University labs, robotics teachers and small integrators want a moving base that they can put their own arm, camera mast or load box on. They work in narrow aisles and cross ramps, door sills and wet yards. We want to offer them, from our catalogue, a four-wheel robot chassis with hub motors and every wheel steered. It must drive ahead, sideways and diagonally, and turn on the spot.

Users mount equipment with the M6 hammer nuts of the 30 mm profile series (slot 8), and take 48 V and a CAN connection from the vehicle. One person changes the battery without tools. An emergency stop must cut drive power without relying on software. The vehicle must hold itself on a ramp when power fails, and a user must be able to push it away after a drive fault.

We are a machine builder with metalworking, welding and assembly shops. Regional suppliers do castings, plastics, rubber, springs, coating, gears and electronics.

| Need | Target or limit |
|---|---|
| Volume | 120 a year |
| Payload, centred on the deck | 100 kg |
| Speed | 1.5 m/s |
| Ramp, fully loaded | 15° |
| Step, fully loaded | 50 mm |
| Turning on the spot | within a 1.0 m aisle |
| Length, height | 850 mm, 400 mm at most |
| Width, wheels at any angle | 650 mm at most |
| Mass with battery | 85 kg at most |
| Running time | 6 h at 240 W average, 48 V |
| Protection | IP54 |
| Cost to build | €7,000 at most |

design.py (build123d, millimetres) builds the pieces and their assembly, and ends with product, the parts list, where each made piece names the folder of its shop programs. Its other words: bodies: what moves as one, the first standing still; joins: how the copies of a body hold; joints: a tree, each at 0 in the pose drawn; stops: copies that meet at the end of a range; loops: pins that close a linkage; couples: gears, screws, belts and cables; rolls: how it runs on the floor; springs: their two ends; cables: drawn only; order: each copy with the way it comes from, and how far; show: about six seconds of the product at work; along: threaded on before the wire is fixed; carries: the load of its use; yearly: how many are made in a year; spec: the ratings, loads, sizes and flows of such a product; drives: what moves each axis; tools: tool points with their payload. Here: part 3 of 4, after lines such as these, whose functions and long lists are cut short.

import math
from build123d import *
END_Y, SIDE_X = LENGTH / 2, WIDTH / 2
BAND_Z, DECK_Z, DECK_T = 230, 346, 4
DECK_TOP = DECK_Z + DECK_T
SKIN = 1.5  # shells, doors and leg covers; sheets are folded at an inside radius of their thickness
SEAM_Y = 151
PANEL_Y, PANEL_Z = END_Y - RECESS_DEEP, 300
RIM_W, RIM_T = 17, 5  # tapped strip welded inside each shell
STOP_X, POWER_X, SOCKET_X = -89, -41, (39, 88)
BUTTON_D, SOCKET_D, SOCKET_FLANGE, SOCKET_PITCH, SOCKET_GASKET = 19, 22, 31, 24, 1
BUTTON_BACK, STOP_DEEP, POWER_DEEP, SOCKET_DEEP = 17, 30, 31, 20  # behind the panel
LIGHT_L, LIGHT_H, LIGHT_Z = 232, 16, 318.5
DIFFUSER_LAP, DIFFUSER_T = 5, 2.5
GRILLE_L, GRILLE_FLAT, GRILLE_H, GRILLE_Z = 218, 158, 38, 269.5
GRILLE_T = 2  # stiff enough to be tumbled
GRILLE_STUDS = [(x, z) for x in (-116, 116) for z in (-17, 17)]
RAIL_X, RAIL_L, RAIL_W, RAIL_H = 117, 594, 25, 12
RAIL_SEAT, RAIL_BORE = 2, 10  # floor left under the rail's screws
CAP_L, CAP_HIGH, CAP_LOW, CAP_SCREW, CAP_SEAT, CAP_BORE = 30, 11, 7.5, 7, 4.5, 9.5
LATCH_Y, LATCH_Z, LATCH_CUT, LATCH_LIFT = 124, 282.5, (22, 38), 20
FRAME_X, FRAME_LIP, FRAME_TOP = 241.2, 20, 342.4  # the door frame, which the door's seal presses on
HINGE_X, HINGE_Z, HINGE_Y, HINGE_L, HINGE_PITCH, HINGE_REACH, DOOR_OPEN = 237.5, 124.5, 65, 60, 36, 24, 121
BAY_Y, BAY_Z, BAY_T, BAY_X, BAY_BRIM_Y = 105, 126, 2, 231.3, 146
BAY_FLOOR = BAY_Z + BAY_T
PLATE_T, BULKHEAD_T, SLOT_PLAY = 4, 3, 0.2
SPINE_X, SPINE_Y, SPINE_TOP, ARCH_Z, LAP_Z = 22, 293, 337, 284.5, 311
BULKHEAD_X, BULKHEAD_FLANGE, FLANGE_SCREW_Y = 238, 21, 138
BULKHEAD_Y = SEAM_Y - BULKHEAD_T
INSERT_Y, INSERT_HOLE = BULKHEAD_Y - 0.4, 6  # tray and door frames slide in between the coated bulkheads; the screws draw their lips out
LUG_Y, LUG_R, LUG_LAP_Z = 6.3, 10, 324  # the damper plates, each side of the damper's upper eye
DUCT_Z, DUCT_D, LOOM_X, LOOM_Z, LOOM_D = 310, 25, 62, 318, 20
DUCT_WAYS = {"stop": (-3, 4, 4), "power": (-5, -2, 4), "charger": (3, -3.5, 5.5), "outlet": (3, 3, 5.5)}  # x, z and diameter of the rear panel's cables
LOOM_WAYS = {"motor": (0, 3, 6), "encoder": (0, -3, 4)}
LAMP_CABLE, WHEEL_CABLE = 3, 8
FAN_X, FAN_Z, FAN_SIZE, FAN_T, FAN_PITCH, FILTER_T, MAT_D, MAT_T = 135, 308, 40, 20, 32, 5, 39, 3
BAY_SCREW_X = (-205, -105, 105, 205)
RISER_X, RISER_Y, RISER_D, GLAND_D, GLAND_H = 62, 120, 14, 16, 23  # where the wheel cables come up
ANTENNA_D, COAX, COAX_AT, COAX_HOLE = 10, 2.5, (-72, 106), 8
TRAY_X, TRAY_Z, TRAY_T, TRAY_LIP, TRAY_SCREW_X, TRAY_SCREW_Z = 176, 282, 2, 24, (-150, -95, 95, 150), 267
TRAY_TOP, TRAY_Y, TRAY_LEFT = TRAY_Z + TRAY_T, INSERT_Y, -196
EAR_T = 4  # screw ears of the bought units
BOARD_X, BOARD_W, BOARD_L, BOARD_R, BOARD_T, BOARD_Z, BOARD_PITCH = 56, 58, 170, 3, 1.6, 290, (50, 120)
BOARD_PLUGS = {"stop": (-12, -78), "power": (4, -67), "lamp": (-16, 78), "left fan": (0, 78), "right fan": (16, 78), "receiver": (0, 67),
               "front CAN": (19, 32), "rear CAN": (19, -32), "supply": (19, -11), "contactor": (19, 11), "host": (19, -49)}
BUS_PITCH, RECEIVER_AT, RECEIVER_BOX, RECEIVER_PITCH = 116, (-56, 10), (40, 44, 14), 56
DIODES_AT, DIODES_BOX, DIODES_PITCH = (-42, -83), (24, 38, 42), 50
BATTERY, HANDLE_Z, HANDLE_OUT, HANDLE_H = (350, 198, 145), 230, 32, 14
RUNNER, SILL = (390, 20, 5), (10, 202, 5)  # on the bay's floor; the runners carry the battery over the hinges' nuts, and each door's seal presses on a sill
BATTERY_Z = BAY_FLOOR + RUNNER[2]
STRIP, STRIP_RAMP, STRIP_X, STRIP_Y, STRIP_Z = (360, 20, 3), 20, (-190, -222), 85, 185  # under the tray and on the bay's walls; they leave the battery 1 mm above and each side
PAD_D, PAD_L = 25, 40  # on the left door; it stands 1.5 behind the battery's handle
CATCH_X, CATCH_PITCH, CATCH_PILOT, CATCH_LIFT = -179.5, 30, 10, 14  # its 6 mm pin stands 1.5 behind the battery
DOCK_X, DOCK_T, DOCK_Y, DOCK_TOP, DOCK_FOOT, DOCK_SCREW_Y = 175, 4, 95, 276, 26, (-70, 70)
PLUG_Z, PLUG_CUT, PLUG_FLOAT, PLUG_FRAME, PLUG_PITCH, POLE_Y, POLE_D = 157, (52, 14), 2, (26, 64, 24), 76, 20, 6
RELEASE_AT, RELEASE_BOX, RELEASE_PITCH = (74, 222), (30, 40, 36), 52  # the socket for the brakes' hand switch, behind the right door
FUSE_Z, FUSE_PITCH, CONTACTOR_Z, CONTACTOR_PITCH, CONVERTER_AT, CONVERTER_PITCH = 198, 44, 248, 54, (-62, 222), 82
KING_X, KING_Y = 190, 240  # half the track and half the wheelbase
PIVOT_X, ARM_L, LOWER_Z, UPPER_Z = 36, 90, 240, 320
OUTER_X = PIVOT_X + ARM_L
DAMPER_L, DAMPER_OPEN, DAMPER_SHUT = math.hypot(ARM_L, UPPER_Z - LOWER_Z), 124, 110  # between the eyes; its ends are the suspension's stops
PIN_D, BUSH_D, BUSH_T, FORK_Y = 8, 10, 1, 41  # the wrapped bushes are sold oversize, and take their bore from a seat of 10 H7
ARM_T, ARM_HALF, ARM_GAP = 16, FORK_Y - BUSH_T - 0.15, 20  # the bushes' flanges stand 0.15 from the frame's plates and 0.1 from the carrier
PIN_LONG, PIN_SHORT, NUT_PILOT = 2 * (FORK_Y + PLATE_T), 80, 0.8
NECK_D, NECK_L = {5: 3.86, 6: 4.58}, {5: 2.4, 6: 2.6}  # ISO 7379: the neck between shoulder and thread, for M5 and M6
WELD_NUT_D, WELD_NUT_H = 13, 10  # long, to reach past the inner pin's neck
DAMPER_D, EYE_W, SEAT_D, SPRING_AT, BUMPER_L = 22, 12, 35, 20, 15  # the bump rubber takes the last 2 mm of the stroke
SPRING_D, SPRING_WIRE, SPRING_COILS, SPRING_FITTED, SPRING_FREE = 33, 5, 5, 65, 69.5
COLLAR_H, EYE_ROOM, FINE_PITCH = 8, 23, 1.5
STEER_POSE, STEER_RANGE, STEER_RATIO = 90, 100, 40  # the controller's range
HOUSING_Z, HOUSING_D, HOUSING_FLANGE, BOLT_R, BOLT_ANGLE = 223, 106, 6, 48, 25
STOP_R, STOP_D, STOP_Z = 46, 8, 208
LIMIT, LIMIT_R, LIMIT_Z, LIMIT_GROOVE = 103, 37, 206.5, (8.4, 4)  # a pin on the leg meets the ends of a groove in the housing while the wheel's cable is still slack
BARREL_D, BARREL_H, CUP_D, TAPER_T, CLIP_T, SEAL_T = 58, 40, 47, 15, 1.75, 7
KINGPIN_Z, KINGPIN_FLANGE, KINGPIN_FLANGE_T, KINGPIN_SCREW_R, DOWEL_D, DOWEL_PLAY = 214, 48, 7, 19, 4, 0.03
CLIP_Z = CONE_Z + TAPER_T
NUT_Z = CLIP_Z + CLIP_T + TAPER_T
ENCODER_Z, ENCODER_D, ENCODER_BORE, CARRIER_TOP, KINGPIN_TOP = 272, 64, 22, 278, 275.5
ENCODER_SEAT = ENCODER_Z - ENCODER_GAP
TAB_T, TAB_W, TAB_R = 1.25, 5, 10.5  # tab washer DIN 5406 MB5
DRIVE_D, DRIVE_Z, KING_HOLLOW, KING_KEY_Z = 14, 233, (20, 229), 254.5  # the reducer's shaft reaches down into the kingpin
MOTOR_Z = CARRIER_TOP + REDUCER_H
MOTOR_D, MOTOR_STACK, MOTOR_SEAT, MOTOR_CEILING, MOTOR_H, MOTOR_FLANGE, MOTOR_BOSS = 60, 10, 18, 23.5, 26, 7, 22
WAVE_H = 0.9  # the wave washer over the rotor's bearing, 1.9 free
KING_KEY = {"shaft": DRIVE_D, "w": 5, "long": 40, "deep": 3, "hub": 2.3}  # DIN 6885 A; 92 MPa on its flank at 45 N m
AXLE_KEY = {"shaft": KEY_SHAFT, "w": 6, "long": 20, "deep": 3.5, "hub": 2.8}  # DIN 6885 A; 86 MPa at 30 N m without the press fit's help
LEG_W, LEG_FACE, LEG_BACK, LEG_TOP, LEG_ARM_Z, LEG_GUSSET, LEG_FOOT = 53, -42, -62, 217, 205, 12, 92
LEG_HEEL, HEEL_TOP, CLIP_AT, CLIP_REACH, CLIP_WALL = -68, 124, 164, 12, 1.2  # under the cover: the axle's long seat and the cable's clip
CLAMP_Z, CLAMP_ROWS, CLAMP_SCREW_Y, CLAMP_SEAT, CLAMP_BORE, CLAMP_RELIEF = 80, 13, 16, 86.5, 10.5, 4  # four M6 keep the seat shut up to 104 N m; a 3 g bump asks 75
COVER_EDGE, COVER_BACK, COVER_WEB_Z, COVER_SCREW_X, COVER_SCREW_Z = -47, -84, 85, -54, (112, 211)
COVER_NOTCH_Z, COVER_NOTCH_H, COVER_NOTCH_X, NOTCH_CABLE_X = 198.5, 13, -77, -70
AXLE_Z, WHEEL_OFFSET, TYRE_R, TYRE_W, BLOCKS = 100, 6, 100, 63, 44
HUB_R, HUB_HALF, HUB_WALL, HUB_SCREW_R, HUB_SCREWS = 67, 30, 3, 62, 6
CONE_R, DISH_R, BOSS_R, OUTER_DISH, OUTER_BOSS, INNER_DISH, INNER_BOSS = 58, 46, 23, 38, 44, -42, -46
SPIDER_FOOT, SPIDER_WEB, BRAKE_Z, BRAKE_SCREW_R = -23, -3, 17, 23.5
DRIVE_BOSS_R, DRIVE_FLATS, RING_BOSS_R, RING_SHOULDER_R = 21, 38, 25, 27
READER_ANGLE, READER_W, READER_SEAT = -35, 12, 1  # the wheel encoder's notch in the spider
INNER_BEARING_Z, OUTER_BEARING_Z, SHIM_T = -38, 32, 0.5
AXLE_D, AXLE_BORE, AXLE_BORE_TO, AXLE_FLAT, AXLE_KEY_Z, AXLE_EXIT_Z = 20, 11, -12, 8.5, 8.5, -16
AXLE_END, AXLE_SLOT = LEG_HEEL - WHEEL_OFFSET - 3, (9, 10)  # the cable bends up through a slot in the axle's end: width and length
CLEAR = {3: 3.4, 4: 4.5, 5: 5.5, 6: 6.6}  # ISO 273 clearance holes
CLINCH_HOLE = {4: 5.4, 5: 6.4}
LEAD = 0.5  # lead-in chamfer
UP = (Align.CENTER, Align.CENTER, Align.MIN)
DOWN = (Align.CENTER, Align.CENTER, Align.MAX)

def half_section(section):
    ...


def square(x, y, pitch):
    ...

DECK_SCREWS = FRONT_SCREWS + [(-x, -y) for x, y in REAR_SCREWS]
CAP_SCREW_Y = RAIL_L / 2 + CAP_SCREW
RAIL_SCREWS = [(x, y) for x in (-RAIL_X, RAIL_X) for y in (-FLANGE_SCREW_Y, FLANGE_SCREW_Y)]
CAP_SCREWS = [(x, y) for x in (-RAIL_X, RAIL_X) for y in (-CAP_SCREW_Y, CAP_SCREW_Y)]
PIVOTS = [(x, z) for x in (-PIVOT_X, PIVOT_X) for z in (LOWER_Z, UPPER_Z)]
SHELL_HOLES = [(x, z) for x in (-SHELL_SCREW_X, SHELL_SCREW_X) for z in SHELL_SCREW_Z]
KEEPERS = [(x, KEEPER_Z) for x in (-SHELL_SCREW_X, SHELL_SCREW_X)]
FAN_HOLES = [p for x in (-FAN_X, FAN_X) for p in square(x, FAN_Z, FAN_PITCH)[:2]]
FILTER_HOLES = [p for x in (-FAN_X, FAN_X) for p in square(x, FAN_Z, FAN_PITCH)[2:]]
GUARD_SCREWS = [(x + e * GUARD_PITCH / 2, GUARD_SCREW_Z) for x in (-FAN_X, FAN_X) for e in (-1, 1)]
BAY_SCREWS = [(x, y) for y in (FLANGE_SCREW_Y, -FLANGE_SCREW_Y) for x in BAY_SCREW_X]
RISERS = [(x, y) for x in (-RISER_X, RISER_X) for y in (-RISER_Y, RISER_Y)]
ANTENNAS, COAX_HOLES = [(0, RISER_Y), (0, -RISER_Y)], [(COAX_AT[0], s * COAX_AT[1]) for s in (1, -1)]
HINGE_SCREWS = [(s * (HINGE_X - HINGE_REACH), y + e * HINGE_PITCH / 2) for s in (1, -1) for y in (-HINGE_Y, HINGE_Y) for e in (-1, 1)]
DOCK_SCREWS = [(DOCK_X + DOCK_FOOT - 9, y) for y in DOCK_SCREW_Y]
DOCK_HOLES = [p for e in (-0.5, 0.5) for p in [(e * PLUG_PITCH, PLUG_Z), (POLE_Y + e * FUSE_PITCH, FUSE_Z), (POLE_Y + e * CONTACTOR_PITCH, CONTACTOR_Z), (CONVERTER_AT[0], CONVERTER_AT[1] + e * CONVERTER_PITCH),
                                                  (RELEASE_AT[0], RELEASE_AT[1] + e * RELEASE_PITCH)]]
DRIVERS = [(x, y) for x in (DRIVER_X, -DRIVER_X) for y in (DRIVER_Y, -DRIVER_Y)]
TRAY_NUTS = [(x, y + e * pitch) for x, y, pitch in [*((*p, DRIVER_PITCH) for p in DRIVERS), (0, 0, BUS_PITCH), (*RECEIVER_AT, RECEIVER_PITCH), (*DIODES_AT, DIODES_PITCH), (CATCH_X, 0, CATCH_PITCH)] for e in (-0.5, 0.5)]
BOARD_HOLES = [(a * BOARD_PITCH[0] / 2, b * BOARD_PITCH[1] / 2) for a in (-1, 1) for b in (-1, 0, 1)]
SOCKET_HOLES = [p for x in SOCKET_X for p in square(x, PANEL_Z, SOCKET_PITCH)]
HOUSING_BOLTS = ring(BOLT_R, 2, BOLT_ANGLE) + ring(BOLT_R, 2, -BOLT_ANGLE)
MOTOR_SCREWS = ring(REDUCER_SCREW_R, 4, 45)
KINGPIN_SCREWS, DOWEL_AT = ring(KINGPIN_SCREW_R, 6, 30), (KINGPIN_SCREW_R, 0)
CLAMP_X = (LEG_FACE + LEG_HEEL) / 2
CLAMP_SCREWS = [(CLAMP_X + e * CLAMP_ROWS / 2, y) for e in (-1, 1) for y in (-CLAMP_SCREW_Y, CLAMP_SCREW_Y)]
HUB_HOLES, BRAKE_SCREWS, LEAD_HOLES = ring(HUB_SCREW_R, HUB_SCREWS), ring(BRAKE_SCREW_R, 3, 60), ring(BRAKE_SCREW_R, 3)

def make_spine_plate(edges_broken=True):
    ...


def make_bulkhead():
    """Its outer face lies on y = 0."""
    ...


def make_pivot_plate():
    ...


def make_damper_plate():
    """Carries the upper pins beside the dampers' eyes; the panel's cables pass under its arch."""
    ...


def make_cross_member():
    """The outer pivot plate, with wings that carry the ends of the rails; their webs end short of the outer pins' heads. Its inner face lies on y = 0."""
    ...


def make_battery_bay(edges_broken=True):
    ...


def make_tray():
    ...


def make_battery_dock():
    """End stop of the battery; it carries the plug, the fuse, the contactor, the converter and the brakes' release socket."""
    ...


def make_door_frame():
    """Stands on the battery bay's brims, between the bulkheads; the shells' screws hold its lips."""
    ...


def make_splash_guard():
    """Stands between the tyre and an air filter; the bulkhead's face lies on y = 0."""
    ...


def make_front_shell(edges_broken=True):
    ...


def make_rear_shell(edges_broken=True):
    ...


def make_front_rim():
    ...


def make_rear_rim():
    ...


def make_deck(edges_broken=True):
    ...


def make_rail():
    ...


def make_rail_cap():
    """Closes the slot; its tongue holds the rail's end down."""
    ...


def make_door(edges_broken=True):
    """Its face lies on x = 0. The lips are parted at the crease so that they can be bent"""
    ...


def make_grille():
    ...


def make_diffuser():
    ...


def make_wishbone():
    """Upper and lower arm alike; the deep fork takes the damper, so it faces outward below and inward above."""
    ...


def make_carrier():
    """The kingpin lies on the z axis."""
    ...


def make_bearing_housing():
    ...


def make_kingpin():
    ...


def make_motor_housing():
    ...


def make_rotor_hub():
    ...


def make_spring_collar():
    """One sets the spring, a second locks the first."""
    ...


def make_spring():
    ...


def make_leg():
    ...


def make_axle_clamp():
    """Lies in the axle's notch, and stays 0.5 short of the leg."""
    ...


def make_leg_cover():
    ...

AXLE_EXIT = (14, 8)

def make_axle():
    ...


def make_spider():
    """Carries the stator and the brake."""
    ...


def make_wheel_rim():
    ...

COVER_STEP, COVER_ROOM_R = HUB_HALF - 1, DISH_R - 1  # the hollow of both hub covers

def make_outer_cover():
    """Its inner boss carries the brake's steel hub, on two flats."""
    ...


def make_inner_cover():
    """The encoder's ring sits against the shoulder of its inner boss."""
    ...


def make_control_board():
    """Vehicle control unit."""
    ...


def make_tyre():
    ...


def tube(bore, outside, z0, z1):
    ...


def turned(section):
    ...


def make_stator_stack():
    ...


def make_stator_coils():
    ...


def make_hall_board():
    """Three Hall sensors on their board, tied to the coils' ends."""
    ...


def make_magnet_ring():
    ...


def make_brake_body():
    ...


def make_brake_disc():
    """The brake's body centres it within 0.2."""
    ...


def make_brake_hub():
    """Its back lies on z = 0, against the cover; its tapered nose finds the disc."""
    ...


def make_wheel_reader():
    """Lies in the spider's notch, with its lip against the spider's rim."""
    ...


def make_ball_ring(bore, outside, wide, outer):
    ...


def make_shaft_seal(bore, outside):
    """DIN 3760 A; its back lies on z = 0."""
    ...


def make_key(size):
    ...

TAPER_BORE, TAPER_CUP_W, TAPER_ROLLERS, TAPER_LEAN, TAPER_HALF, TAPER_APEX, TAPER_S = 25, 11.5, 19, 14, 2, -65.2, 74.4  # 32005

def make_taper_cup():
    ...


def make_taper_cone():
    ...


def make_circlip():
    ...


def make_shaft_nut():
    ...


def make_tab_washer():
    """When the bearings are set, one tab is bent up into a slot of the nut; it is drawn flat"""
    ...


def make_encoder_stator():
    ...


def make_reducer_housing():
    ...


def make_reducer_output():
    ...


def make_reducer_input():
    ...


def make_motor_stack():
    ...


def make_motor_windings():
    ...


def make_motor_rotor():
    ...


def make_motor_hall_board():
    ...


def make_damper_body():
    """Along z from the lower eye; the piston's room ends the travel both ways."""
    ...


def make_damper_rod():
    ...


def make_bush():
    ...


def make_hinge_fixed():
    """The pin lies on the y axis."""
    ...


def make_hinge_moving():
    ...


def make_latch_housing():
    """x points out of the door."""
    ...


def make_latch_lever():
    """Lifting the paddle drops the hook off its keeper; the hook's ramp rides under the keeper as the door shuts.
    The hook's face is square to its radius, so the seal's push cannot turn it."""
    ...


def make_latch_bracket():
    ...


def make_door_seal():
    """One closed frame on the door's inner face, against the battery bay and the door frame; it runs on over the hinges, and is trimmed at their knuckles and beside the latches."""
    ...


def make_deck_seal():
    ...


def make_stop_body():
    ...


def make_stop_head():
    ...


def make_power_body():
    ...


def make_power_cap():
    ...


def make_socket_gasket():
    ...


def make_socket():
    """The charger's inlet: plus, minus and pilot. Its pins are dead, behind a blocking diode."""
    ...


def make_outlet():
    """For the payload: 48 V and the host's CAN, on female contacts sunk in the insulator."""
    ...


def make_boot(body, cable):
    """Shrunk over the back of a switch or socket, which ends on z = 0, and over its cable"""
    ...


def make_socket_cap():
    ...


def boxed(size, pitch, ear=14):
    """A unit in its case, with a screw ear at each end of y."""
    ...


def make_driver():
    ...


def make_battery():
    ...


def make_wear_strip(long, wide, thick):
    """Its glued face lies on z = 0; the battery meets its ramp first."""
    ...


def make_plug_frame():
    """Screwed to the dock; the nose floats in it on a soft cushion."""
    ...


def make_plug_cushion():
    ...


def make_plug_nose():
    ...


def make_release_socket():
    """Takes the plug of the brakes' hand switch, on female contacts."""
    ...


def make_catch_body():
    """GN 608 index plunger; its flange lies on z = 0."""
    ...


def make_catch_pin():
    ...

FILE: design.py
def make_fan():
    with BuildPart() as fan:
        with BuildSketch():
            RectangleRounded(FAN_SIZE, FAN_SIZE, 3)
            Circle(FAN_SIZE / 2 - 1.5, mode=Mode.SUBTRACT)
            with Locations(*square(0, 0, FAN_PITCH)):
                Circle(CLEAR[3] / 2, mode=Mode.SUBTRACT)
        extrude(amount=FAN_T)
        with Locations((0, 0, 2)):
            Cylinder(10, FAN_T - 2, align=UP)
        with Locations((0, 0, FAN_T - 1)):
            Box(FAN_SIZE - 2, 3, 2)
            Box(3, FAN_SIZE - 2, 2)
        with BuildSketch(Plane.XY.offset(FAN_T - 2)):  # finger guard
            Circle(15)
            Circle(13.5, mode=Mode.SUBTRACT)
        extrude(amount=2)
        with Locations(*[Rot(0, 0, k * 72) * Pos(13, 0, 9) * Rot(40, 0, 0) for k in range(5)]):
            Box(8.5, 12, 1)
    return fan.part


def make_filter():
    with BuildPart() as guard:
        with BuildSketch():
            RectangleRounded(FAN_SIZE + 2, FAN_SIZE + 2, 3)
            with Locations(*square(0, 0, FAN_PITCH)):
                Circle(CLEAR[3] / 2, mode=Mode.SUBTRACT)
            for k in range(-3, 4):
                with Locations((0, 4.6 * k)):
                    Rectangle(2 * math.sqrt(17 ** 2 - (4.6 * k) ** 2), 3.2, mode=Mode.SUBTRACT)
        extrude(amount=FILTER_T)
        Cylinder(MAT_D / 2, MAT_T, align=UP, mode=Mode.SUBTRACT)
    return guard.part


def make_filter_mat():
    with BuildPart() as mat:
        Cylinder(MAT_D / 2, MAT_T, align=UP)
    return mat.part


def make_floor_strip(long, wide, thick):
    with BuildPart() as strip:
        Box(long, wide, thick, align=(Align.MIN, Align.CENTER, Align.MIN))
    return strip.part


def make_lamp():
    with BuildPart() as lamp:
        Box(LIGHT_L + 4, LIGHT_H + 2, 9, align=UP)
        chamfer(lamp.faces().sort_by(Axis.Z)[-1].edges(), 1.5)
    return lamp.part


def make_grommet(hole, sheet, *ways):
    """Quick-fit: its tapered lip is pulled through the sheet. Each way is x, y and the diameter of a cable."""
    edge = hole / 2
    with BuildPart() as grommet:
        revolve(half_section([(0, -4), (edge - 0.6, -4), (edge + 0.8, -0.8), (edge + 0.8, 0), (edge, 0), (edge, sheet), (edge + 2.5, sheet), (edge + 2.5, sheet + 2, 1), (0, sheet + 2)]), Axis.Z)
        for x, y, d in ways:
            with Locations((x, y)):
                Hole(d / 2 + 0.05)
    return grommet.part


def hexagon(flats, z, high):
    with BuildPart() as part:
        with BuildSketch(Plane.XY.offset(z)):
            RegularPolygon(flats / 2, 6, major_radius=False)
        extrude(amount=high)
    return part.part

def make_gland():
    """Seals and grips the wheel's cable; it seats on z = 0."""
    with BuildPart() as gland:
        revolve(half_section([(0, -7), (GLAND_D / 2, -7, 0.7), (GLAND_D / 2, 14), (9.1, 14), (9.1, GLAND_H, 3), (0, GLAND_H)]), Axis.Z)
        add([hexagon(19, 0, 5.5), hexagon(19, 6.5, 8)])
        Hole(WHEEL_CABLE / 2 + 0.05)
    return gland.part


def make_antenna():
    """Hangs in the open under the bay's brim, where the radio waves reach it; it seats on z = 0."""
    with BuildPart() as antenna:
        revolve(half_section([(0, -8), (ANTENNA_D / 2, -8, LEAD), (ANTENNA_D / 2, 0), (6, 0), (5, 48, 2), (0, 48)]), Axis.Z)
        add(hexagon(14, 0, 4))
    return antenna.part


def make_cable_clip():
    """The cable runs along z, and the clip's foot lies on x = 0."""
    radius = WHEEL_CABLE / 2 + CLIP_WALL
    with BuildPart() as clip:
        with BuildSketch():
            with Locations((-radius, 0)):
                Circle(radius)
            Rectangle(2 * CLIP_WALL, CLIP_REACH + 5, align=(Align.MAX, Align.MIN))
            with Locations((-radius, 0)):
                Circle(WHEEL_CABLE / 2, mode=Mode.SUBTRACT)
        extrude(amount=5, both=True)
        with Locations((0, CLIP_REACH, 0)):
            Cylinder(CLEAR[4] / 2, 2 * radius, rotation=(0, 90, 0), mode=Mode.SUBTRACT)
    return clip.part


def make_notch_grommet():
    """Slides into the leg cover's notch, and the leg shuts it in."""
    long, lap = LEG_BACK - COVER_NOTCH_X - 0.2, 2
    with BuildPart() as grommet:
        with BuildSketch(Plane.XZ):
            with Locations((-lap, 0)):
                RectangleRounded(2 * long, COVER_NOTCH_H + 2 * lap, 4 + lap, align=(Align.MIN, Align.CENTER))
            Rectangle(2 * long, 2 * COVER_NOTCH_H, mode=Mode.INTERSECT)
            with Locations((NOTCH_CABLE_X - COVER_NOTCH_X, 0)):
                Circle(WHEEL_CABLE / 2 + 1, mode=Mode.SUBTRACT)
        extrude(amount=1.5 * SKIN, both=True)
        with BuildSketch(Plane.XZ):
            Rectangle(2 * long, 2 * COVER_NOTCH_H)
            RectangleRounded(2 * long, COVER_NOTCH_H, 4, align=(Align.MIN, Align.CENTER), mode=Mode.SUBTRACT)
        extrude(amount=SKIN / 2, both=True, mode=Mode.SUBTRACT)
    return grommet.part


def make_lead_bush():
    """Lines the axle's slot, where the leads come out."""
    length, width = AXLE_EXIT
    with BuildPart() as bush:
        with BuildSketch(Plane.YZ.offset(AXLE_BORE / 2 + 0.1)):
            SlotOverall(length + 0.08, width + 0.08, rotation=90)
            SlotOverall(length - 1.6, width - 1.6, rotation=90, mode=Mode.SUBTRACT)
        extrude(amount=6.2)
    return bush.part


# ---------------------------------------------------------------- bought: fasteners
HEX_KEY = {3: 2.5, 4: 3, 5: 4, 6: 5}


def socket_screw(section, key, top, deep):
    with BuildPart() as screw:
        revolve(half_section(section), Axis.Z)
        with BuildSketch(Plane.XY.offset(top)):
            RegularPolygon(key / 2, 6, major_radius=False)
        extrude(amount=-deep, mode=Mode.SUBTRACT)
    return screw.part


def cap_screw(d, long):
    head = {3: 5.5, 4: 7, 5: 8.5, 6: 10}[d] / 2
    return socket_screw([(0, -long), (d / 2, -long, 0.12 * d), (d / 2, 0), (head, 0), (head, d, 0.08 * d), (0, d)], HEX_KEY[d], d, 0.55 * d)


def button_screw(d, long):
    return socket_screw([(0, -long), (d / 2, -long, 0.12 * d), (d / 2, 0), (0.95 * d, 0), (0.95 * d, 0.08 * d), (0.8 * d, 0.3 * d), (0.42 * d, 0.55 * d), (0, 0.55 * d)], HEX_KEY.get(d - 1, 2), 0.55 * d, 0.33 * d)


def sunk_screw(d, long):
    return socket_screw([(0, -long), (d / 2, -long, 0.1 * d), (d / 2, -0.62 * d), (1.12 * d, 0), (0, 0)], HEX_KEY[d - 1], 0, 0.44 * d)


def shoulder_screw(d, long, thread, thread_l):
    """ISO 7379, ground 0.02 under size."""
    head, high = {6: (5, 4.5), 8: (6.5, 5.5)}[d]
    neck = [(thread / 2, -long - NECK_L[thread]), (NECK_D[thread] / 2, -long - NECK_L[thread]), (NECK_D[thread] / 2, -long)]
    return socket_screw([(0, -long - thread_l), (thread / 2, -long - thread_l, LEAD), *neck, (d / 2 - 0.01, -long, 0.15 * (d - thread)), (d / 2 - 0.01, 0), (head, 0), (head, high, LEAD), (0, high)], d / 2, high, 3)


def nut(d, flats, high, collar=0):
    with BuildPart() as part:
        with BuildSketch():
            RegularPolygon(flats / 2, 6, major_radius=False)
        extrude(amount=high)
        if collar:
            Cylinder(0.47 * flats, high + collar, align=UP)
        Hole(d / 2)
    return part.part


def make_weld_nut():
    """Round projection weld nut M6; its pilot stands in the pin's hole."""
    with BuildPart() as part:
        Cylinder(WELD_NUT_D / 2, WELD_NUT_H - NUT_PILOT, align=UP)
        Cylinder(PIN_D / 2 - 0.02, NUT_PILOT, align=DOWN)
        Hole(6 / 2)
    return part.part


def make_flange_nut():
    """DIN 6926 M6."""
    with BuildPart() as part:
        add(nut(6, 10, 6, 3.1))
        revolve(half_section([(3, 0), (7.1, 0), (7.1, 1.1), (4.5, 2.2), (3, 2.2)]), Axis.Z)
    return part.part


def clinch_nut(d):
    body = {4: 7.9, 5: 8.7}[d] / 2
    return turned([(d / 2, -0.9), (CLINCH_HOLE[d] / 2, -0.9), (CLINCH_HOLE[d] / 2, 0), (body, 0), (body, 2), (d / 2, 2)])


def dowel(d, long):
    return turned([(0, 0), (d / 2, 0, 0.1 * d), (d / 2, long, 0.1 * d), (0, long)])


def make_weld_stud():
    return turned([(0, 0), (2.75, 0), (2.75, 1), (2, 1), (2, 10, 0.4), (0, 10)])


# ---------------------------------------------------------------- where things stand
SIDES = [(1, 1), (-1, 1), (-1, -1), (1, -1)]
CORNER_NAMES = ["front right", "front left", "rear left", "rear right"]
WHEEL_TURN = [0, 10, 16, 10]
HERE, FLIP, ABOUT = Location(), Rot(180, 0, 0), Rot(0, 0, 180)
ENDS = [HERE, ABOUT]  # front and rear, or right and left
CORNERS = [Pos(0, y * KING_Y) * ENDS[x < 0] for x, y in SIDES]  # x points outward
INWARD = [-x * y for x, y in SIDES]  # the way to the vehicle's middle, along a corner's y
KINGS = [corner * Pos(KING_X, 0) for corner in CORNERS]
LEADS = [king * ENDS[way < 0] for king, way in zip(KINGS, INWARD)]  # y points the way the cables leave
LEGS = [king * Rot(0, 0, STEER_POSE) for king in KINGS]
HUBS = [leg * Pos(WHEEL_OFFSET, 0, AXLE_Z) * Rot(0, 90, 0) for leg in LEGS]
WHEELS = [hub * Rot(0, 0, turn) for hub, turn in zip(HUBS, WHEEL_TURN)]
DAMPERS = [corner * Pos(OUTER_X, 0, LOWER_Z) * Rot(0, -math.degrees(math.atan2(ARM_L, UPPER_Z - LOWER_Z)), 0) for corner in CORNERS]
STACK_Z = MOTOR_Z + MOTOR_SEAT - MOTOR_STACK
PINS = [(PIVOT_X, LOWER_Z), (PIVOT_X, UPPER_Z), (OUTER_X, LOWER_Z), (OUTER_X, UPPER_Z)]
LATCHES = [end * Pos(SIDE_X, y, LATCH_Z) for end in ENDS for y in (-LATCH_Y, LATCH_Y)]
HINGES = [end * Pos(HINGE_X, y, HINGE_Z) for end in ENDS for y in (-HINGE_Y, HINGE_Y)]
DOCK_FACE = DOCK_X + DOCK_T
LIP_Y = INSERT_Y - SKIN  # inner face of the door frames' lips


def facing(x, y, z, way):
    """A place whose z points along way."""
    return Pos(x, y, z) * {"+x": Rot(0, 90, 0), "-x": Rot(0, -90, 0), "+y": Rot(-90, 0, 0), "-y": Rot(90, 0, 0), "+z": HERE, "-z": FLIP}[way]


def pinned(x, z, along):
    """On a wishbone's pin, in each corner; z points away from the vehicle's middle."""
    return [corner * facing(x, -way * along, z, "+y" if way < 0 else "-y") for corner, way in zip(CORNERS, INWARD)]


def by_corner(*places):
    return [place for group in zip(*places) for place in group]


def on_panel(x, z=PANEL_Z, out=0):
    return facing(x, -PANEL_Y - out, z, "-y")


if __name__ == "__main__":
    spine, bulkhead, pivot_plate, cross_member = make_spine_plate(), make_bulkhead(), make_pivot_plate(), make_cross_member()
    door, rail, rail_cap = make_door(), make_rail(), make_rail_cap()
    wishbone, carrier, spring, collar, damper_body, damper_rod, bush = make_wishbone(), make_carrier(), make_spring(), make_spring_collar(), make_damper_body(), make_damper_rod(), make_bush()
    housing, kingpin, motor_housing, rotor_hub = make_bearing_housing(), make_kingpin(), make_motor_housing(), make_rotor_hub()
    leg, clamp, leg_cover = make_leg(), make_axle_clamp(), make_leg_cover()
    axle, spider, wheel_rim, outer_cover, inner_cover = make_axle(), make_spider(), make_wheel_rim(), make_outer_cover(), make_inner_cover()
    cup, cone, socket_cap, push_button = make_taper_cup(), make_taper_cone(), make_socket_cap(), make_power_cap()
    m3x8, m3x25, m4x8, m5x10, clinch4, clinch5 = cap_screw(3, 8), cap_screw(3, 25), cap_screw(4, 8), cap_screw(5, 10), clinch_nut(4), clinch_nut(5)
    bearing_seats = [Pos(0, 0, CLIP_Z) * FLIP, Pos(0, 0, CLIP_Z + CLIP_T)]
    bush_seats = [facing(x, s * y, z, "+y" if s * out > 0 else "-y") for z in (LOWER_Z, UPPER_Z) for x, y, out in ((PIVOT_X, ARM_HALF, 1), (OUTER_X, ARM_GAP, -1)) for s in (1, -1)]

    def copies(piece, places):
        return [place * piece for place in places]

    def each(frames, *places):
        return [frame * place for frame in frames for place in places or [HERE]]

    assembly = Compound(children=[
        *copies(spine, [Pos(x, 0, 0) for x in (SPINE_X, -SPINE_X)]),  # Spine plate
        *copies(bulkhead, each(ENDS, Pos(0, SEAM_Y, 0))),  # Bulkhead
        *copies(pivot_plate, each(ENDS, Pos(0, KING_Y - FORK_Y, 0))),  # Pivot plate
        *copies(cross_member, each(ENDS, Pos(0, KING_Y + FORK_Y, 0))),  # Cross member
        *copies(make_damper_plate(), each(ENDS, Pos(0, KING_Y - LUG_Y, 0), Pos(0, KING_Y + LUG_Y + PLATE_T, 0))),  # Damper plate
        *copies(make_weld_nut(), each(ENDS, *[facing(x, KING_Y - FORK_Y - PLATE_T, z, "-y") for x, z in PIVOTS])),  # Pivot nut
        *copies(clinch5, each(ENDS, *[Pos(x, FLANGE_SCREW_Y, BAND_Z + BULKHEAD_T) for x in BAY_SCREW_X], *[facing(x, FLANGE_SCREW_Y, DECK_Z - BULKHEAD_T, "-z") for x in (-RAIL_X, RAIL_X)])),  # Frame nut
        *copies(clinch4, each(ENDS, *[facing(x, SEAM_Y, TRAY_SCREW_Z, "+y") for x in TRAY_SCREW_X])),  # Bulkhead nut
        *copies(clinch5, each(ENDS, *[facing(x, CAP_SCREW_Y, DECK_Z - PLATE_T, "-z") for x in (-RAIL_X, RAIL_X)])),  # Cross member nut
        facing(0, SEAM_Y, DUCT_Z, "-y") * make_grommet(DUCT_D, BULKHEAD_T, (0, 0, LAMP_CABLE)),  # Lamp grommet-1
        ABOUT * facing(0, SEAM_Y, DUCT_Z, "-y") * make_grommet(DUCT_D, BULKHEAD_T, *[(-x, z, d) for x, z, d in DUCT_WAYS.values()]),  # Duct grommet-1
        *copies(make_grommet(DUCT_D, PLATE_T, (0, 0, 19)), each(ENDS, facing(0, KING_Y - FORK_Y - PLATE_T, DUCT_Z, "+y"), facing(0, KING_Y + FORK_Y + PLATE_T, DUCT_Z, "-y"))),  # Plate grommet
        *copies(make_grommet(LOOM_D, BULKHEAD_T, *LOOM_WAYS.values()), each(ENDS, *[facing(x, SEAM_Y, LOOM_Z, "-y") for x in (LOOM_X, -LOOM_X)])),  # Loom grommet
        *copies(make_grommet(RISER_D, TRAY_T, (0, 0, WHEEL_CABLE)), [Pos(x, y, TRAY_Z) for x, y in RISERS]),  # Riser grommet
        *copies(make_grommet(COAX_HOLE, TRAY_T, (0, 0, COAX)), [Pos(x, y, TRAY_Z) for x, y in COAX_HOLES]),  # Coax grommet
        *copies(make_fan(), [facing(x, BULKHEAD_Y, FAN_Z, "-y") for x in (-FAN_X, FAN_X)]),  # Fan
        *copies(m3x25, [facing(x, BULKHEAD_Y - FAN_T, z, "-y") for x, z in FAN_HOLES]),  # Fan screw
        *copies(make_filter(), each(ENDS, *[facing(x, SEAM_Y, FAN_Z, "+y") for x in (-FAN_X, FAN_X)])),  # Air filter
        *copies(make_filter_mat(), each(ENDS, *[facing(x, SEAM_Y, FAN_Z, "+y") for x in (-FAN_X, FAN_X)])),  # Filter mat
        *copies(m3x8, each(ENDS, *[facing(x, SEAM_Y + FILTER_T, z, "+y") for x, z in FILTER_HOLES]) + [ABOUT * facing(x, SEAM_Y + FILTER_T, z, "+y") for x, z in FAN_HOLES]),  # Filter screw
        *copies(make_splash_guard(), each(ENDS, *[Pos(x, SEAM_Y, 0) for x in (-FAN_X, FAN_X)])),  # Splash guard
        *copies(cap_screw(3, 4), each(ENDS, *[facing(x, SEAM_Y + SKIN, z, "+y") for x, z in GUARD_SCREWS])),  # Guard screw
        HERE * make_tray(),  # Tray-1
        *copies(clinch4, [facing(x, y, TRAY_Z, "-z") for x, y in TRAY_NUTS]),  # Tray nut
        *copies(tube(3, 4.2, 0, BOARD_Z - TRAY_Z), [Pos(BOARD_X + x, y, TRAY_Z) for x, y in BOARD_HOLES]),  # Standoff
        *copies(m4x8, each(ENDS, *[facing(x, TRAY_Y - TRAY_T, TRAY_SCREW_Z, "-y") for x in TRAY_SCREW_X])),  # Tray screw
        *copies(make_driver(), [Pos(x, y, TRAY_TOP) * ENDS[x < 0] for x, y in DRIVERS]),  # Motor driver
        Pos(0, 0, TRAY_TOP) * boxed((30, 100, 44), BUS_PITCH),  # Distribution block-1
        Pos(*RECEIVER_AT, TRAY_TOP) * boxed(RECEIVER_BOX, RECEIVER_PITCH),  # Receiver-1
        Pos(*DIODES_AT, TRAY_TOP) * boxed(DIODES_BOX, DIODES_PITCH),  # Diode module-1
        *copies(m4x8, [Pos(x, y, TRAY_TOP + EAR_T) for x, y in TRAY_NUTS]),  # Unit screw
        Pos(BOARD_X, 0, BOARD_Z) * make_control_board(),  # Control board-1
        *copies(m3x8, [Pos(BOARD_X + x, y, BOARD_Z + BOARD_T) for x, y in BOARD_HOLES]),  # Board screw
        HERE * make_battery_bay(),  # Battery bay-1
        *copies(make_wear_strip(*STRIP), [facing(STRIP_X[0], y, TRAY_Z, "-z") for y in (STRIP_Y, -STRIP_Y)] + [facing(STRIP_X[1], s * (BAY_Y - BAY_T), STRIP_Z, way) for s, way in ((1, "-y"), (-1, "+y"))]),  # Guide strip
        *copies(make_floor_strip(*RUNNER), [Pos(SILL[0] - BAY_X, y, BAY_FLOOR) for y in (HINGE_Y, -HINGE_Y)]),  # Runner
        *copies(make_floor_strip(*SILL), each(ENDS, Pos(BAY_X - SILL[0], 0, BAY_FLOOR))),  # Sill
        *copies(make_gland(), [facing(x, y, BAND_Z - BAY_T, "-z") for x, y in RISERS]),  # Cable gland
        *copies(nut(GLAND_D, 19, 2.8), [Pos(x, y, BAND_Z) for x, y in RISERS]),  # Gland nut
        *copies(make_antenna(), [facing(x, y, BAND_Z - BAY_T, "-z") for x, y in ANTENNAS]),  # Antenna
        *copies(nut(ANTENNA_D, 14, 3), [Pos(x, y, BAND_Z) for x, y in ANTENNAS]),  # Antenna nut
        *copies(clinch4, [Pos(x, y, BAY_FLOOR) for x, y in HINGE_SCREWS]),  # Hinge nut
        *copies(button_screw(5, 8), [facing(x, y, BAND_Z - BAY_T, "-z") for x, y in BAY_SCREWS] + [facing(x, y, BAY_Z, "-z") for x, y in DOCK_SCREWS]),  # Bay screw
        HERE * make_battery_dock(),  # Battery dock-1
        *copies(clinch5, [Pos(x, y, BAY_FLOOR + DOCK_T) for x, y in DOCK_SCREWS]),  # Dock nut
        facing(DOCK_FACE, 0, PLUG_Z, "+x") * make_plug_frame(),  # Plug frame-1
        facing(DOCK_FACE, 0, PLUG_Z, "+x") * make_plug_cushion(),  # Plug cushion-1
        facing(DOCK_FACE, 0, PLUG_Z, "+x") * make_plug_nose(),  # Battery plug-1
        *copies(dowel(POLE_D, DOCK_T + 30), [facing(DOCK_X - 16, y, PLUG_Z, "+x") for y in (POLE_Y, -POLE_Y)]),  # Plug contact
        facing(DOCK_FACE, POLE_Y, FUSE_Z, "+x") * boxed((30, 30, 22), FUSE_PITCH),  # Main fuse-1
        facing(DOCK_FACE, POLE_Y, CONTACTOR_Z, "+x") * boxed((40, 40, 44), CONTACTOR_PITCH),  # Contactor-1
        facing(DOCK_FACE, *CONVERTER_AT, "+x") * Rot(0, 0, 90) * boxed((50, 68, 26), CONVERTER_PITCH),  # Converter-1
        facing(DOCK_FACE, *RELEASE_AT, "+x") * Rot(0, 0, 90) * make_release_socket(),  # Release socket-1
        *copies(m4x8, [facing(DOCK_FACE + EAR_T, y, z, "+x") for y, z in DOCK_HOLES]),  # Dock screw
        Pos(0, 0, BATTERY_Z) * make_battery(),  # Battery-1
        Pos(CATCH_X, 0, TRAY_TOP) * make_catch_body(),  # Catch body-1
        Pos(CATCH_X, 0, TRAY_TOP) * make_catch_pin(),  # Catch pin-1

        HERE * make_front_shell(),  # Front shell-1
        ABOUT * make_rear_shell(),  # Rear shell-1
        Pos(0, 0, DECK_Z - RIM_T) * make_front_rim(),  # Front rim-1
        Pos(0, 0, DECK_Z - RIM_T) * ABOUT * make_rear_rim(),  # Rear rim-1
        *copies(clinch5, each(ENDS, *[facing(x, SEAM_Y + SKIN, z, "+y") for x, z in SHELL_HOLES + KEEPERS])),  # Shell nut
        *copies(m5x10, each(ENDS, *[facing(x, LIP_Y, z, "-y") for x, z in SHELL_HOLES])),  # Shell screw
        *copies(shoulder_screw(6, 30, 5, 9.5), each(ENDS, *[facing(x, LIP_Y - 1 - 30, z, "-y") for x, z in KEEPERS])),  # Latch keeper
        *copies(tube(5.3, 10, 0, 1), each(ENDS, *[facing(x, LIP_Y, z, "-y") for x, z in KEEPERS])),  # Keeper washer
        *copies(make_door_frame(), ENDS),  # Door frame
        *copies(make_deck_seal(), each(ENDS, Pos(FRAME_X - FRAME_LIP / 2, 0, FRAME_TOP))),  # Deck seal
        facing(0, END_Y - SKIN, GRILLE_Z, "-y") * make_grille(),  # Grille-1
        *copies(make_weld_stud(), [facing(x, END_Y - SKIN, GRILLE_Z + z, "-y") for x, z in GRILLE_STUDS]),  # Grille stud
        *copies(tube(4.3, 12, 0, 1.6), [facing(x, END_Y - SKIN - GRILLE_T, GRILLE_Z + z, "-y") for x, z in GRILLE_STUDS]),  # Grille washer
        *copies(nut(4, 7, 3.2, 1.8), [facing(x, END_Y - SKIN - GRILLE_T - 1.6, GRILLE_Z + z, "-y") for x, z in GRILLE_STUDS]),  # Grille nut
        facing(0, END_Y - SKIN, LIGHT_Z, "+y") * make_diffuser(),  # Diffuser-1
        facing(0, END_Y - SKIN - DIFFUSER_T, LIGHT_Z, "-y") * make_lamp(),  # Light bar-1
        on_panel(STOP_X) * make_stop_body(),  # Stop switch-1
        on_panel(STOP_X) * make_stop_head(),  # Stop head-1
        on_panel(STOP_X, out=-SKIN) * FLIP * nut(BUTTON_D, 22, 3),  # Stop nut-1
        on_panel(POWER_X) * make_power_body(),  # Power switch-1
        on_panel(POWER_X) * push_button,  # Power button-1
        on_panel(POWER_X, out=-SKIN) * FLIP * nut(BUTTON_D, 22, 3),  # Power nut-1
        *copies(make_boot(BUTTON_BACK, DUCT_WAYS["stop"][2]), [on_panel(STOP_X, out=-STOP_DEEP), on_panel(POWER_X, out=-POWER_DEEP)]),  # Switch boot
        on_panel(SOCKET_X[0]) * make_socket(),  # Socket-1
        on_panel(SOCKET_X[0]) * socket_cap,  # Socket cap-1
        on_panel(SOCKET_X[1]) * make_outlet(),  # Outlet-1
        on_panel(SOCKET_X[1]) * socket_cap,  # Outlet cap-1
        *copies(make_socket_gasket(), [on_panel(x) for x in SOCKET_X]),  # Socket gasket
        *copies(make_boot(SOCKET_D - 0.2, DUCT_WAYS["outlet"][2]), [on_panel(x, out=-SOCKET_DEEP) for x in SOCKET_X]),  # Socket boot
        *copies(button_screw(3, 10), [on_panel(x, z, 3) for x, z in SOCKET_HOLES]),  # Socket screw
        *copies(nut(3, 5.5, 2.4, 1.6), [on_panel(x, z, -SKIN) * FLIP for x, z in SOCKET_HOLES]),  # Socket nut
        *copies(door, each(ENDS, Pos(SIDE_X, 0, 0))),  # Door
        *copies(make_door_seal(), each(ENDS, Pos(SIDE_X, 0, 0))),  # Door seal
        facing(SKIN - SIDE_X, 0, HANDLE_Z, "+x") * turned([(0, 0), (PAD_D / 2, 0), (PAD_D / 2, PAD_L, 2), (0, PAD_L)]),  # Battery pad-1
        *copies(make_hinge_fixed(), HINGES),  # Hinge fixed leaf
        *copies(make_hinge_moving(), HINGES),  # Hinge door leaf
        *copies(button_screw(4, 6), [facing(x, y, HINGE_Z, "-z") for x, y in HINGE_SCREWS]),  # Hinge screw
        *copies(make_latch_housing(), LATCHES),  # Latch housing
        *copies(make_latch_lever(), LATCHES),  # Latch lever
        *copies(make_latch_bracket(), LATCHES),  # Latch bracket
        *copies(button_screw(4, 6), each(LATCHES, facing(-18.5, 0, -6, "-x"))),  # Latch screw
        Pos(0, 0, DECK_Z) * make_deck(),  # Deck-1
        *copies(sunk_screw(5, 10), [Pos(x, y, DECK_TOP) for x, y in DECK_SCREWS]),  # Deck screw
        *copies(rail, [Pos(x, 0, DECK_TOP) * Rot(0, 0, 90) for x in (-RAIL_X, RAIL_X)]),  # Rail
        *copies(button_screw(5, 12), [Pos(x, y, DECK_TOP + RAIL_SEAT) for x, y in RAIL_SCREWS]),  # Rail screw
        *copies(rail_cap, [Pos(x, s * RAIL_L / 2, DECK_TOP) * Rot(0, 0, 90 * s) for x in (-RAIL_X, RAIL_X) for s in (-1, 1)]),  # Rail cap
        *copies(cap_screw(5, 16), [Pos(x, y, DECK_TOP + CAP_SEAT) for x, y in CAP_SCREWS]),  # Cap screw

        *copies(wishbone, each(CORNERS, Pos(PIVOT_X, 0, LOWER_Z), Pos(OUTER_X, 0, UPPER_Z) * ABOUT)),  # Wishbone
        *copies(bush, each(CORNERS, *bush_seats)),  # Pivot bush
        *copies(shoulder_screw(PIN_D, PIN_LONG, 6, 11), by_corner(*[pinned(x, z, PIN_LONG / 2 + NUT_PILOT) for x, z in PINS[:2]])),  # Inner pin
        *copies(shoulder_screw(PIN_D, PIN_SHORT, 6, 11), by_corner(*[pinned(x, z, PIN_SHORT / 2) for x, z in PINS[2:]])),  # Outer pin
        *copies(make_flange_nut(), each(by_corner(*[pinned(x, z, -PIN_SHORT / 2) for x, z in PINS[2:]]), FLIP)),  # Pin nut
        *copies(damper_body, DAMPERS),  # Damper body
        *copies(damper_rod, DAMPERS),  # Damper rod
        *copies(tube(8, 18, 0, BUMPER_L), each(DAMPERS, Pos(0, 0, SPRING_AT + 3))),  # Bump rubber
        *copies(spring, each(DAMPERS, Pos(0, 0, SPRING_AT))),  # Spring
        *copies(collar, each(DAMPERS, *[Pos(0, 0, SPRING_AT + SPRING_FITTED + n * COLLAR_H) * Rot(0, 0, 45 * n) for n in (0, 1)])),  # Spring collar
        *copies(carrier, KINGS),  # Carrier
        *copies(housing, each(KINGS, Pos(0, 0, HOUSING_Z))),  # Bearing housing
        *copies(cap_screw(5, 16), each(KINGS, *[facing(x, y, HOUSING_Z, "-z") for x, y in HOUSING_BOLTS])),  # Housing bolt
        *copies(dowel(STOP_D, 30), each(KINGS, Pos(STOP_R, 0, STOP_Z))),  # Stop pin
        *copies(make_circlip(), each(KINGS, Pos(0, 0, CLIP_Z))),  # Circlip
        *copies(cup, each(KINGS, *bearing_seats)),  # Kingpin bearing cup
        *copies(cone, each(LEGS, *bearing_seats)),  # Kingpin bearing cone
        *copies(make_shaft_seal(30, CUP_D), each(KINGS, Pos(0, 0, HOUSING_Z))),  # Kingpin seal
        *copies(kingpin, each(LEGS, Pos(0, 0, KINGPIN_Z))),  # Kingpin
        *copies(make_tab_washer(), each(LEGS, Pos(0, 0, NUT_Z))),  # Tab washer
        *copies(make_shaft_nut(), each(LEGS, Pos(0, 0, NUT_Z + TAB_T))),  # Kingpin nut
        *copies(make_key(KING_KEY), each(LEGS, Pos(0, 0, KING_KEY_Z))),  # Kingpin key
        *copies(tube(ENCODER_BORE + 0.02, 40, 0, KINGPIN_TOP - ENCODER_Z), each(LEGS, Pos(0, 0, ENCODER_Z))),  # Steering encoder ring
        *copies(make_encoder_stator(), each(LEADS, Pos(0, 0, ENCODER_SEAT))),  # Steering encoder

        *copies(make_reducer_housing(), each(KINGS, Pos(0, 0, CARRIER_TOP))),  # Reducer housing
        *copies(make_reducer_output(), each(LEGS, Pos(0, 0, CARRIER_TOP))),  # Reducer output
        *copies(make_reducer_input(), each(KINGS, Pos(0, 0, CARRIER_TOP))),  # Reducer input
        *copies(rotor_hub, each(KINGS, Pos(0, 0, MOTOR_Z))),  # Rotor hub
        *copies(make_motor_rotor(), each(KINGS, Pos(0, 0, STACK_Z))),  # Steering rotor
        *copies(make_ball_ring(8, 16, 5, False), each(KINGS, Pos(0, 0, MOTOR_Z + MOTOR_CEILING - 5))),  # Rotor bearing inner
        *copies(make_ball_ring(8, 16, 5, True), each(KINGS, Pos(0, 0, MOTOR_Z + MOTOR_CEILING - 5))),  # Rotor bearing outer
        *copies(tube(12.8, 15.6, 0, WAVE_H), each(KINGS, Pos(0, 0, MOTOR_Z + MOTOR_CEILING))),  # Wave washer
        *copies(make_motor_stack(), each(LEADS, Pos(0, 0, STACK_Z))),  # Steering stator
        *copies(make_motor_windings(), each(LEADS, Pos(0, 0, STACK_Z))),  # Steering windings
        *copies(make_motor_hall_board(), each(LEADS, Pos(0, 0, STACK_Z))),  # Steering Hall board
        *copies(motor_housing, each(LEADS, Pos(0, 0, MOTOR_Z))),  # Motor housing
        *copies(cap_screw(4, 40), each(KINGS, *[Pos(x, y, MOTOR_Z + MOTOR_FLANGE) for x, y in MOTOR_SCREWS])),  # Motor screw

        *copies(leg, LEGS),  # Leg
        *copies(dowel(STOP_D, 20), each(LEGS, Pos(-LIMIT_R, 0, LIMIT_Z))),  # Limit pin
        *copies(dowel(DOWEL_D, 12), each(LEGS, Pos(*DOWEL_AT, KINGPIN_Z + KINGPIN_FLANGE_T - 12))),  # Leg dowel
        *copies(sunk_screw(5, 16), each(LEGS, *[facing(x, y, LEG_ARM_Z, "-z") for x, y in KINGPIN_SCREWS])),  # Leg screw
        *copies(clamp, each(LEGS, Pos(CLAMP_X, 0, CLAMP_Z))),  # Axle clamp
        *copies(cap_screw(6, 20), each(LEGS, *[facing(x, y, CLAMP_SEAT, "-z") for x, y in CLAMP_SCREWS])),  # Clamp screw
        *copies(make_cable_clip(), each(LEGS, Pos(LEG_BACK, 0, CLIP_AT))),  # Cable clip
        *copies(button_screw(4, 10), each(LEGS, facing(LEG_BACK - 2 * CLIP_WALL, CLIP_REACH, CLIP_AT, "-x"))),  # Clip screw
        *copies(leg_cover, LEGS),  # Leg cover
        *copies(make_notch_grommet(), [place * Pos(COVER_NOTCH_X, way * (LEG_W + SKIN) / 2, COVER_NOTCH_Z) for place, way in zip(LEGS, INWARD)]),  # Notch grommet
        *copies(button_screw(4, 8), each(LEGS, *[facing(COVER_SCREW_X, s * (LEG_W / 2 + SKIN), z, way) for s, way in ((1, "+y"), (-1, "-y")) for z in COVER_SCREW_Z])),  # Cover screw
        *copies(axle, HUBS),  # Axle
        *copies(turned([(4.5, 0, LEAD), (AXLE_BORE / 2 + 0.04, 0), (AXLE_BORE / 2 + 0.04, 38, LEAD), (4.5, 38)]), each(HUBS, Pos(0, 0, AXLE_END + AXLE_SLOT[1] + 4))),  # Axle sleeve
        *copies(make_lead_bush(), each(HUBS, Pos(0, 0, AXLE_EXIT_Z))),  # Lead bush
        *copies(make_key(AXLE_KEY), each(HUBS, Pos(0, 0, AXLE_KEY_Z))),  # Axle key
        *copies(spider, HUBS),  # Spider
        *copies(make_stator_stack(), HUBS),  # Hub stator
        *copies(make_stator_coils(), HUBS),  # Hub coils
        *copies(make_hall_board(), HUBS),  # Hub Hall board
        *copies(make_wheel_reader(), each(HUBS, Rot(0, 0, READER_ANGLE))),  # Wheel encoder
        *copies(make_brake_body(), each(HUBS, Pos(0, 0, BRAKE_Z))),  # Brake
        *copies(make_brake_disc(), each(WHEELS, Pos(0, 0, BRAKE_Z))),  # Brake disc
        *copies(make_brake_hub(), each(WHEELS, Pos(0, 0, OUTER_DISH - HUB_WALL))),  # Brake hub
        *copies(cap_screw(4, 25), each(HUBS, *[facing(x, y, SPIDER_WEB, "-z") for x, y in BRAKE_SCREWS])),  # Brake screw
        *copies(make_ball_ring(20, 42, 12, False), each(HUBS, Pos(0, 0, INNER_BEARING_Z))),  # Axle bearing inner
        *copies(make_ball_ring(20, 42, 12, True), each(WHEELS, Pos(0, 0, INNER_BEARING_Z))),  # Axle bearing outer
        *copies(make_ball_ring(15, 32, 9, False), each(HUBS, Pos(0, 0, OUTER_BEARING_Z))),  # End bearing inner
        *copies(make_ball_ring(15, 32, 9, True), each(WHEELS, Pos(0, 0, OUTER_BEARING_Z))),  # End bearing outer
        *copies(tube(15.1, 21, -SHIM_T, 0), each(HUBS, Pos(0, 0, OUTER_BEARING_Z))),  # Axle shim
        *copies(make_shaft_seal(AXLE_D, 35), each(WHEELS, Pos(0, 0, INNER_BOSS))),  # Axle seal
        *copies(tube(2 * RING_BOSS_R + 0.06, 58, -COVER_STEP, SPIDER_FOOT + READER_SEAT - 3.6), WHEELS),  # Wheel encoder ring
        *copies(inner_cover, WHEELS),  # Inner hub cover
        *copies(outer_cover, WHEELS),  # Outer hub cover
        *copies(wheel_rim, WHEELS),  # Wheel rim
        *copies(make_magnet_ring(), WHEELS),  # Magnet ring
        *copies(make_tyre(), WHEELS),  # Tyre
        *copies(cap_screw(4, 12), each(WHEELS, *[facing(x, y, s * HUB_HALF, way) for s, way in ((1, "+z"), (-1, "-z")) for x, y in HUB_HOLES])),  # Hub screw
    ])


# ---------------------------------------------------------------- the product
def at(place, *point):
    return [round(v, 3) for v in (place * Pos(*point)).position]


def along(place, *way):
    return [round(v, 5) for v in ((place * Pos(*way)).position - place.position).normalized()]


def named(piece, count, first=1):
    return [f"{piece}-{n}" for n in range(first, first + count)]


def made(piece, material, finish, **more):
    return {piece: {"folder": piece.lower().replace(" ", "_"), "material": material, "finish": finish, **more}}


def unit(name, *parts):
    """A bought unit; each part is (piece, material, finish, grams) and may end in more of its entries."""
    return {piece: {"bought": name, "material": material, "finish": finish, "grams": grams, **(more[0] if more else {})} for piece, material, finish, grams, *more in parts}


def thread(male, d, pitch, start, end):
    return {"male": male, "d": d, "pitch": pitch, "from": start, "to": end}


def threaded(male, d, pitch, z0, z1):
    return {"threads": [thread(male, d, pitch, [0, 0, z0], [0, 0, z1])]}


def put(pieces, place=HERE, way=None, travel=0):
    return {"put": pieces} | ({"from": along(place, *way), "travel": travel} if way else {})


def led(pieces, place, *moves):
    """Put in along several straight moves, given from its seat outward."""
    return {"put": pieces, "path": [[a - b for a, b in zip(at(place, *move), at(place, 0, 0, 0))] for move in moves]}


def group(name, *steps):
    return {"group": name, "steps": list(steps)}


def cable(d, corners, finish="black rubber"):
    """A cable through (body, point) corners, each rounded to a little over three diameters."""
    points = [Vector(p) for _, p in corners]
    ways = [(b - a).normalized() for a, b in zip(points, points[1:])]
    through = [(corners[0][0], points[0], ways[0])]
    for (body, _), point, before, after in zip(corners[1:], points[1:], ways, ways[1:]):
        reach = 3.15 * d * math.tan(math.radians(before.get_angle(after)) / 2)
        through += [(body, point - before * reach, before), (body, point + after * reach, after)]
    through.append((corners[-1][0], points[-1], ways[-1]))
    return {"d": d, "finish": finish, "through": [[body, [round(v, 2) for v in p], [round(v, 3) for v in way]] for body, p, way in through]}


def wire(d, *points, finish="black rubber"):
    return cable(d, [("frame", p) for p in points], finish)


def plug(name, z=BOARD_Z + BOARD_T + 0.1):
    return (BOARD_X + BOARD_PLUGS[name][0], BOARD_PLUGS[name][1], z)


def to_board(d, name, z, *points, finish="black rubber"):
    return wire(d, *points, plug(name, z), plug(name), finish=finish)


X, Y, Z, NX, NY, NZ = (1, 0, 0), (0, 1, 0), (0, 0, 1), (-1, 0, 0), (0, -1, 0), (0, 0, -1)
STEEL, ALU, SHEET = "mild steel S235", "aluminium 6061-T6", "steel DC01"
BLACK, WHITE, ANODISED, BRIGHT = "#1c1c1e paint", "#f2f2f2 paint", "black anodised", "polished aluminium"
STAINLESS = {"material": "stainless steel 304", "finish": "polished stainless steel"}
STEERING_MOTOR = "frameless servo motor, 60 stator, 18 slots, 20 poles, 48 V, 0.5 N m, 1.4 N m peak, Hall sensors"

pieces = {
    **made("Spine plate", STEEL, BLACK), **made("Bulkhead", STEEL, BLACK), **made("Pivot plate", STEEL, BLACK), **made("Cross member", STEEL, BLACK), **made("Damper plate", STEEL, BLACK),
    **made("Battery bay", SHEET, BLACK), **made("Battery dock", STEEL, "zinc steel"), **made("Door frame", SHEET, BLACK), **made("Splash guard", SHEET, BLACK), **made("Tray", "aluminium 5052-H32", "aluminium"),
    **made("Front shell", SHEET, WHITE), **made("Rear shell", SHEET, WHITE), **made("Front rim", STEEL, WHITE), **made("Rear rim", STEEL, WHITE), **made("Door", SHEET, WHITE),
    **made("Deck", "aluminium 5052-H32", BLACK), **made("Rail", "aluminium 6063-T6", ANODISED), **made("Rail cap", ALU, ANODISED), **made("Grille", SHEET, BLACK), **made("Diffuser", "acrylic", "#dfe9dc plastic"),
    **made("Wishbone", ALU, ANODISED), **made("Carrier", ALU, ANODISED), **made("Spring", "spring steel", "#c0281e paint"), **made("Spring collar", ALU, "aluminium", **threaded(False, DAMPER_D, FINE_PITCH, 0, COLLAR_H)),
    **made("Bearing housing", ALU, ANODISED), **made("Kingpin", "steel C45", "blackened steel"), **made("Motor housing", ALU, "aluminium"), **made("Rotor hub", "steel C45", "blackened steel"),
    **made("Leg", ALU, ANODISED), **made("Axle clamp", ALU, ANODISED), **made("Leg cover", SHEET, BLACK),
    **made("Axle", "steel C45", "zinc steel"), **made("Spider", ALU, "aluminium"), **made("Wheel rim", ALU, "aluminium"), **made("Outer hub cover", ALU, BRIGHT), **made("Inner hub cover", ALU, BRIGHT),
    **made("Control board", "FR4", "green"),

    **unit("solid treaded tyre 8 x 2.125 for a 132 mm rim", ("Tyre", "rubber", "black rubber", 1050)),
    **unit("frameless outer-rotor hub motor 104 x 30, 27 slots, 30 poles, 48 V 250 W, 8 N m, 12 N m for 5 minutes, 30 N m peak, Hall sensors", ("Hub stator", "laminated silicon steel", "steel", 700),
           ("Hub coils", "copper", "copper", 400), ("Hub Hall board", "FR4", "green", 4), ("Magnet ring", "steel ring with neodymium magnets", "nickel", 410)),
    **unit("thin spring-applied brake 16 N m, 102 x 16, 48 V, 24 W to lift and 6 W to hold", ("Brake", "mild steel S235", "zinc steel", 620, {"threads": [thread(False, 4, 0.7, [x, y, 0], [x, y, 6]) for x, y in BRAKE_SCREWS]}),
           ("Brake disc", "friction lining on steel", "dark grey", 40)),
    **unit("splined steel brake hub 50 x 2 x 24, 10 long, bore 42 with two flats", ("Brake hub", "steel C45", "blackened steel", 30)),
    **unit("magnetic encoder ring 58 and reader, 4096 lines, 5 V", ("Wheel encoder", "FR4", "green", 2), ("Wheel encoder ring", "mild steel S235", "black magnetic rim on steel", 20)),
    **unit("absolute through-shaft encoder 64, bore 22, 17 bit, 5 V", ("Steering encoder", "FR4 in a plastic ring", "black plastic", 22), ("Steering encoder ring", "mild steel S235", "steel", 24)),
    **unit(f"flat two-stage planetary reducer 84 x 29 with a keyed 14 mm output shaft, {STEER_RATIO} to 1, 25 N m, 50 N m peak", ("Reducer housing", "steel and aluminium", "blackened steel", 400),
           ("Reducer output", "steel", "steel", 340), ("Reducer input", "steel", "steel", 20)),
    **unit(STEERING_MOTOR, ("Steering stator", "laminated silicon steel", "steel", 68), ("Steering windings", "copper, potted", "copper", 70), ("Steering rotor", "steel ring with neodymium magnets", "nickel", 54), ("Steering Hall board", "FR4", "green", 2.4)),
    **unit("taper roller bearing 32005, 25 x 47 x 15", ("Kingpin bearing cup", "bearing steel 100Cr6", "ground steel", 36), ("Kingpin bearing cone", "bearing steel 100Cr6", "ground steel", 74)),
    **unit("rotary shaft seal 30 x 47 x 7, type A, nbr", ("Kingpin seal", "rubber", "black rubber", 16)),
    **unit("rotary shaft seal 20 x 35 x 7, type A, nbr", ("Axle seal", "rubber", "black rubber", 9)),
    **unit("internal circlip DIN 472, 47 x 1.75", ("Circlip", "spring steel", "blackened steel", 7, {"flexible": True})),
    **unit("slotted shaft nut DIN 981 KM5, M25 x 1.5", ("Kingpin nut", "steel C45", "steel", 28, threaded(False, TAPER_BORE, FINE_PITCH, 0, 7))),
    **unit("tab washer DIN 5406 MB5", ("Tab washer", SHEET, "steel", 6)),
    **unit("parallel key DIN 6885 A 5 x 5 x 40", ("Kingpin key", "steel C45", "steel", 7.6)),
    **unit("parallel key DIN 6885 A 6 x 6 x 20", ("Axle key", "steel C45", "steel", 5.3)),
    **unit(f"oil damper for a coil-over spring, {DAMPER_OPEN} between the eyes, {DAMPER_OPEN - DAMPER_SHUT} stroke, with bump rubber",
           ("Damper body", "steel", "blackened steel", 120, threaded(True, DAMPER_D, FINE_PITCH, DAMPER_L - 16, 70)), ("Damper rod", "steel", "chrome", 70), ("Bump rubber", "rubber", "black rubber", 4)),
    **unit("flanged composite bush 8 x 10 x 7.5, flange 15", ("Pivot bush", "mild steel strip with sintered bronze and PTFE lining", "tin-plated steel", 2.3)),
    **unit("shoulder screw ISO 7379, 8 x 90, M6", ("Inner pin", "alloy steel 42CrMo4", "blackened steel", 42, threaded(True, 6, 1, -PIN_LONG - NECK_L[6], -PIN_LONG - 11))),
    **unit("shoulder screw ISO 7379, 8 x 80, M6", ("Outer pin", "alloy steel 42CrMo4", "blackened steel", 38, threaded(True, 6, 1, -PIN_SHORT - NECK_L[6], -PIN_SHORT - 11))),
    **unit("long round weld nut M6 with pilot, 13 x 10", ("Pivot nut", STEEL, BLACK, 8, threaded(False, 6, 1, -NUT_PILOT, WELD_NUT_H - NUT_PILOT))),
    **unit("flanged lock nut DIN 6926 M6, with nylon insert", ("Pin nut", "steel C45", "zinc steel", 3.6, threaded(False, 6, 1, 0, 9.1))),
    **unit("shoulder screw ISO 7379, 6 x 30, M5", ("Latch keeper", "alloy steel 42CrMo4", "blackened steel", 10, threaded(True, 5, 0.8, -30 - NECK_L[5], -39.5))),
    **unit("flanged index plunger GN 608.1, pin 6, travel 14, with rest position", ("Catch body", "zinc", "zinc", 24), ("Catch pin", "hardened stainless steel, plastic knob", "black plastic", 20)),
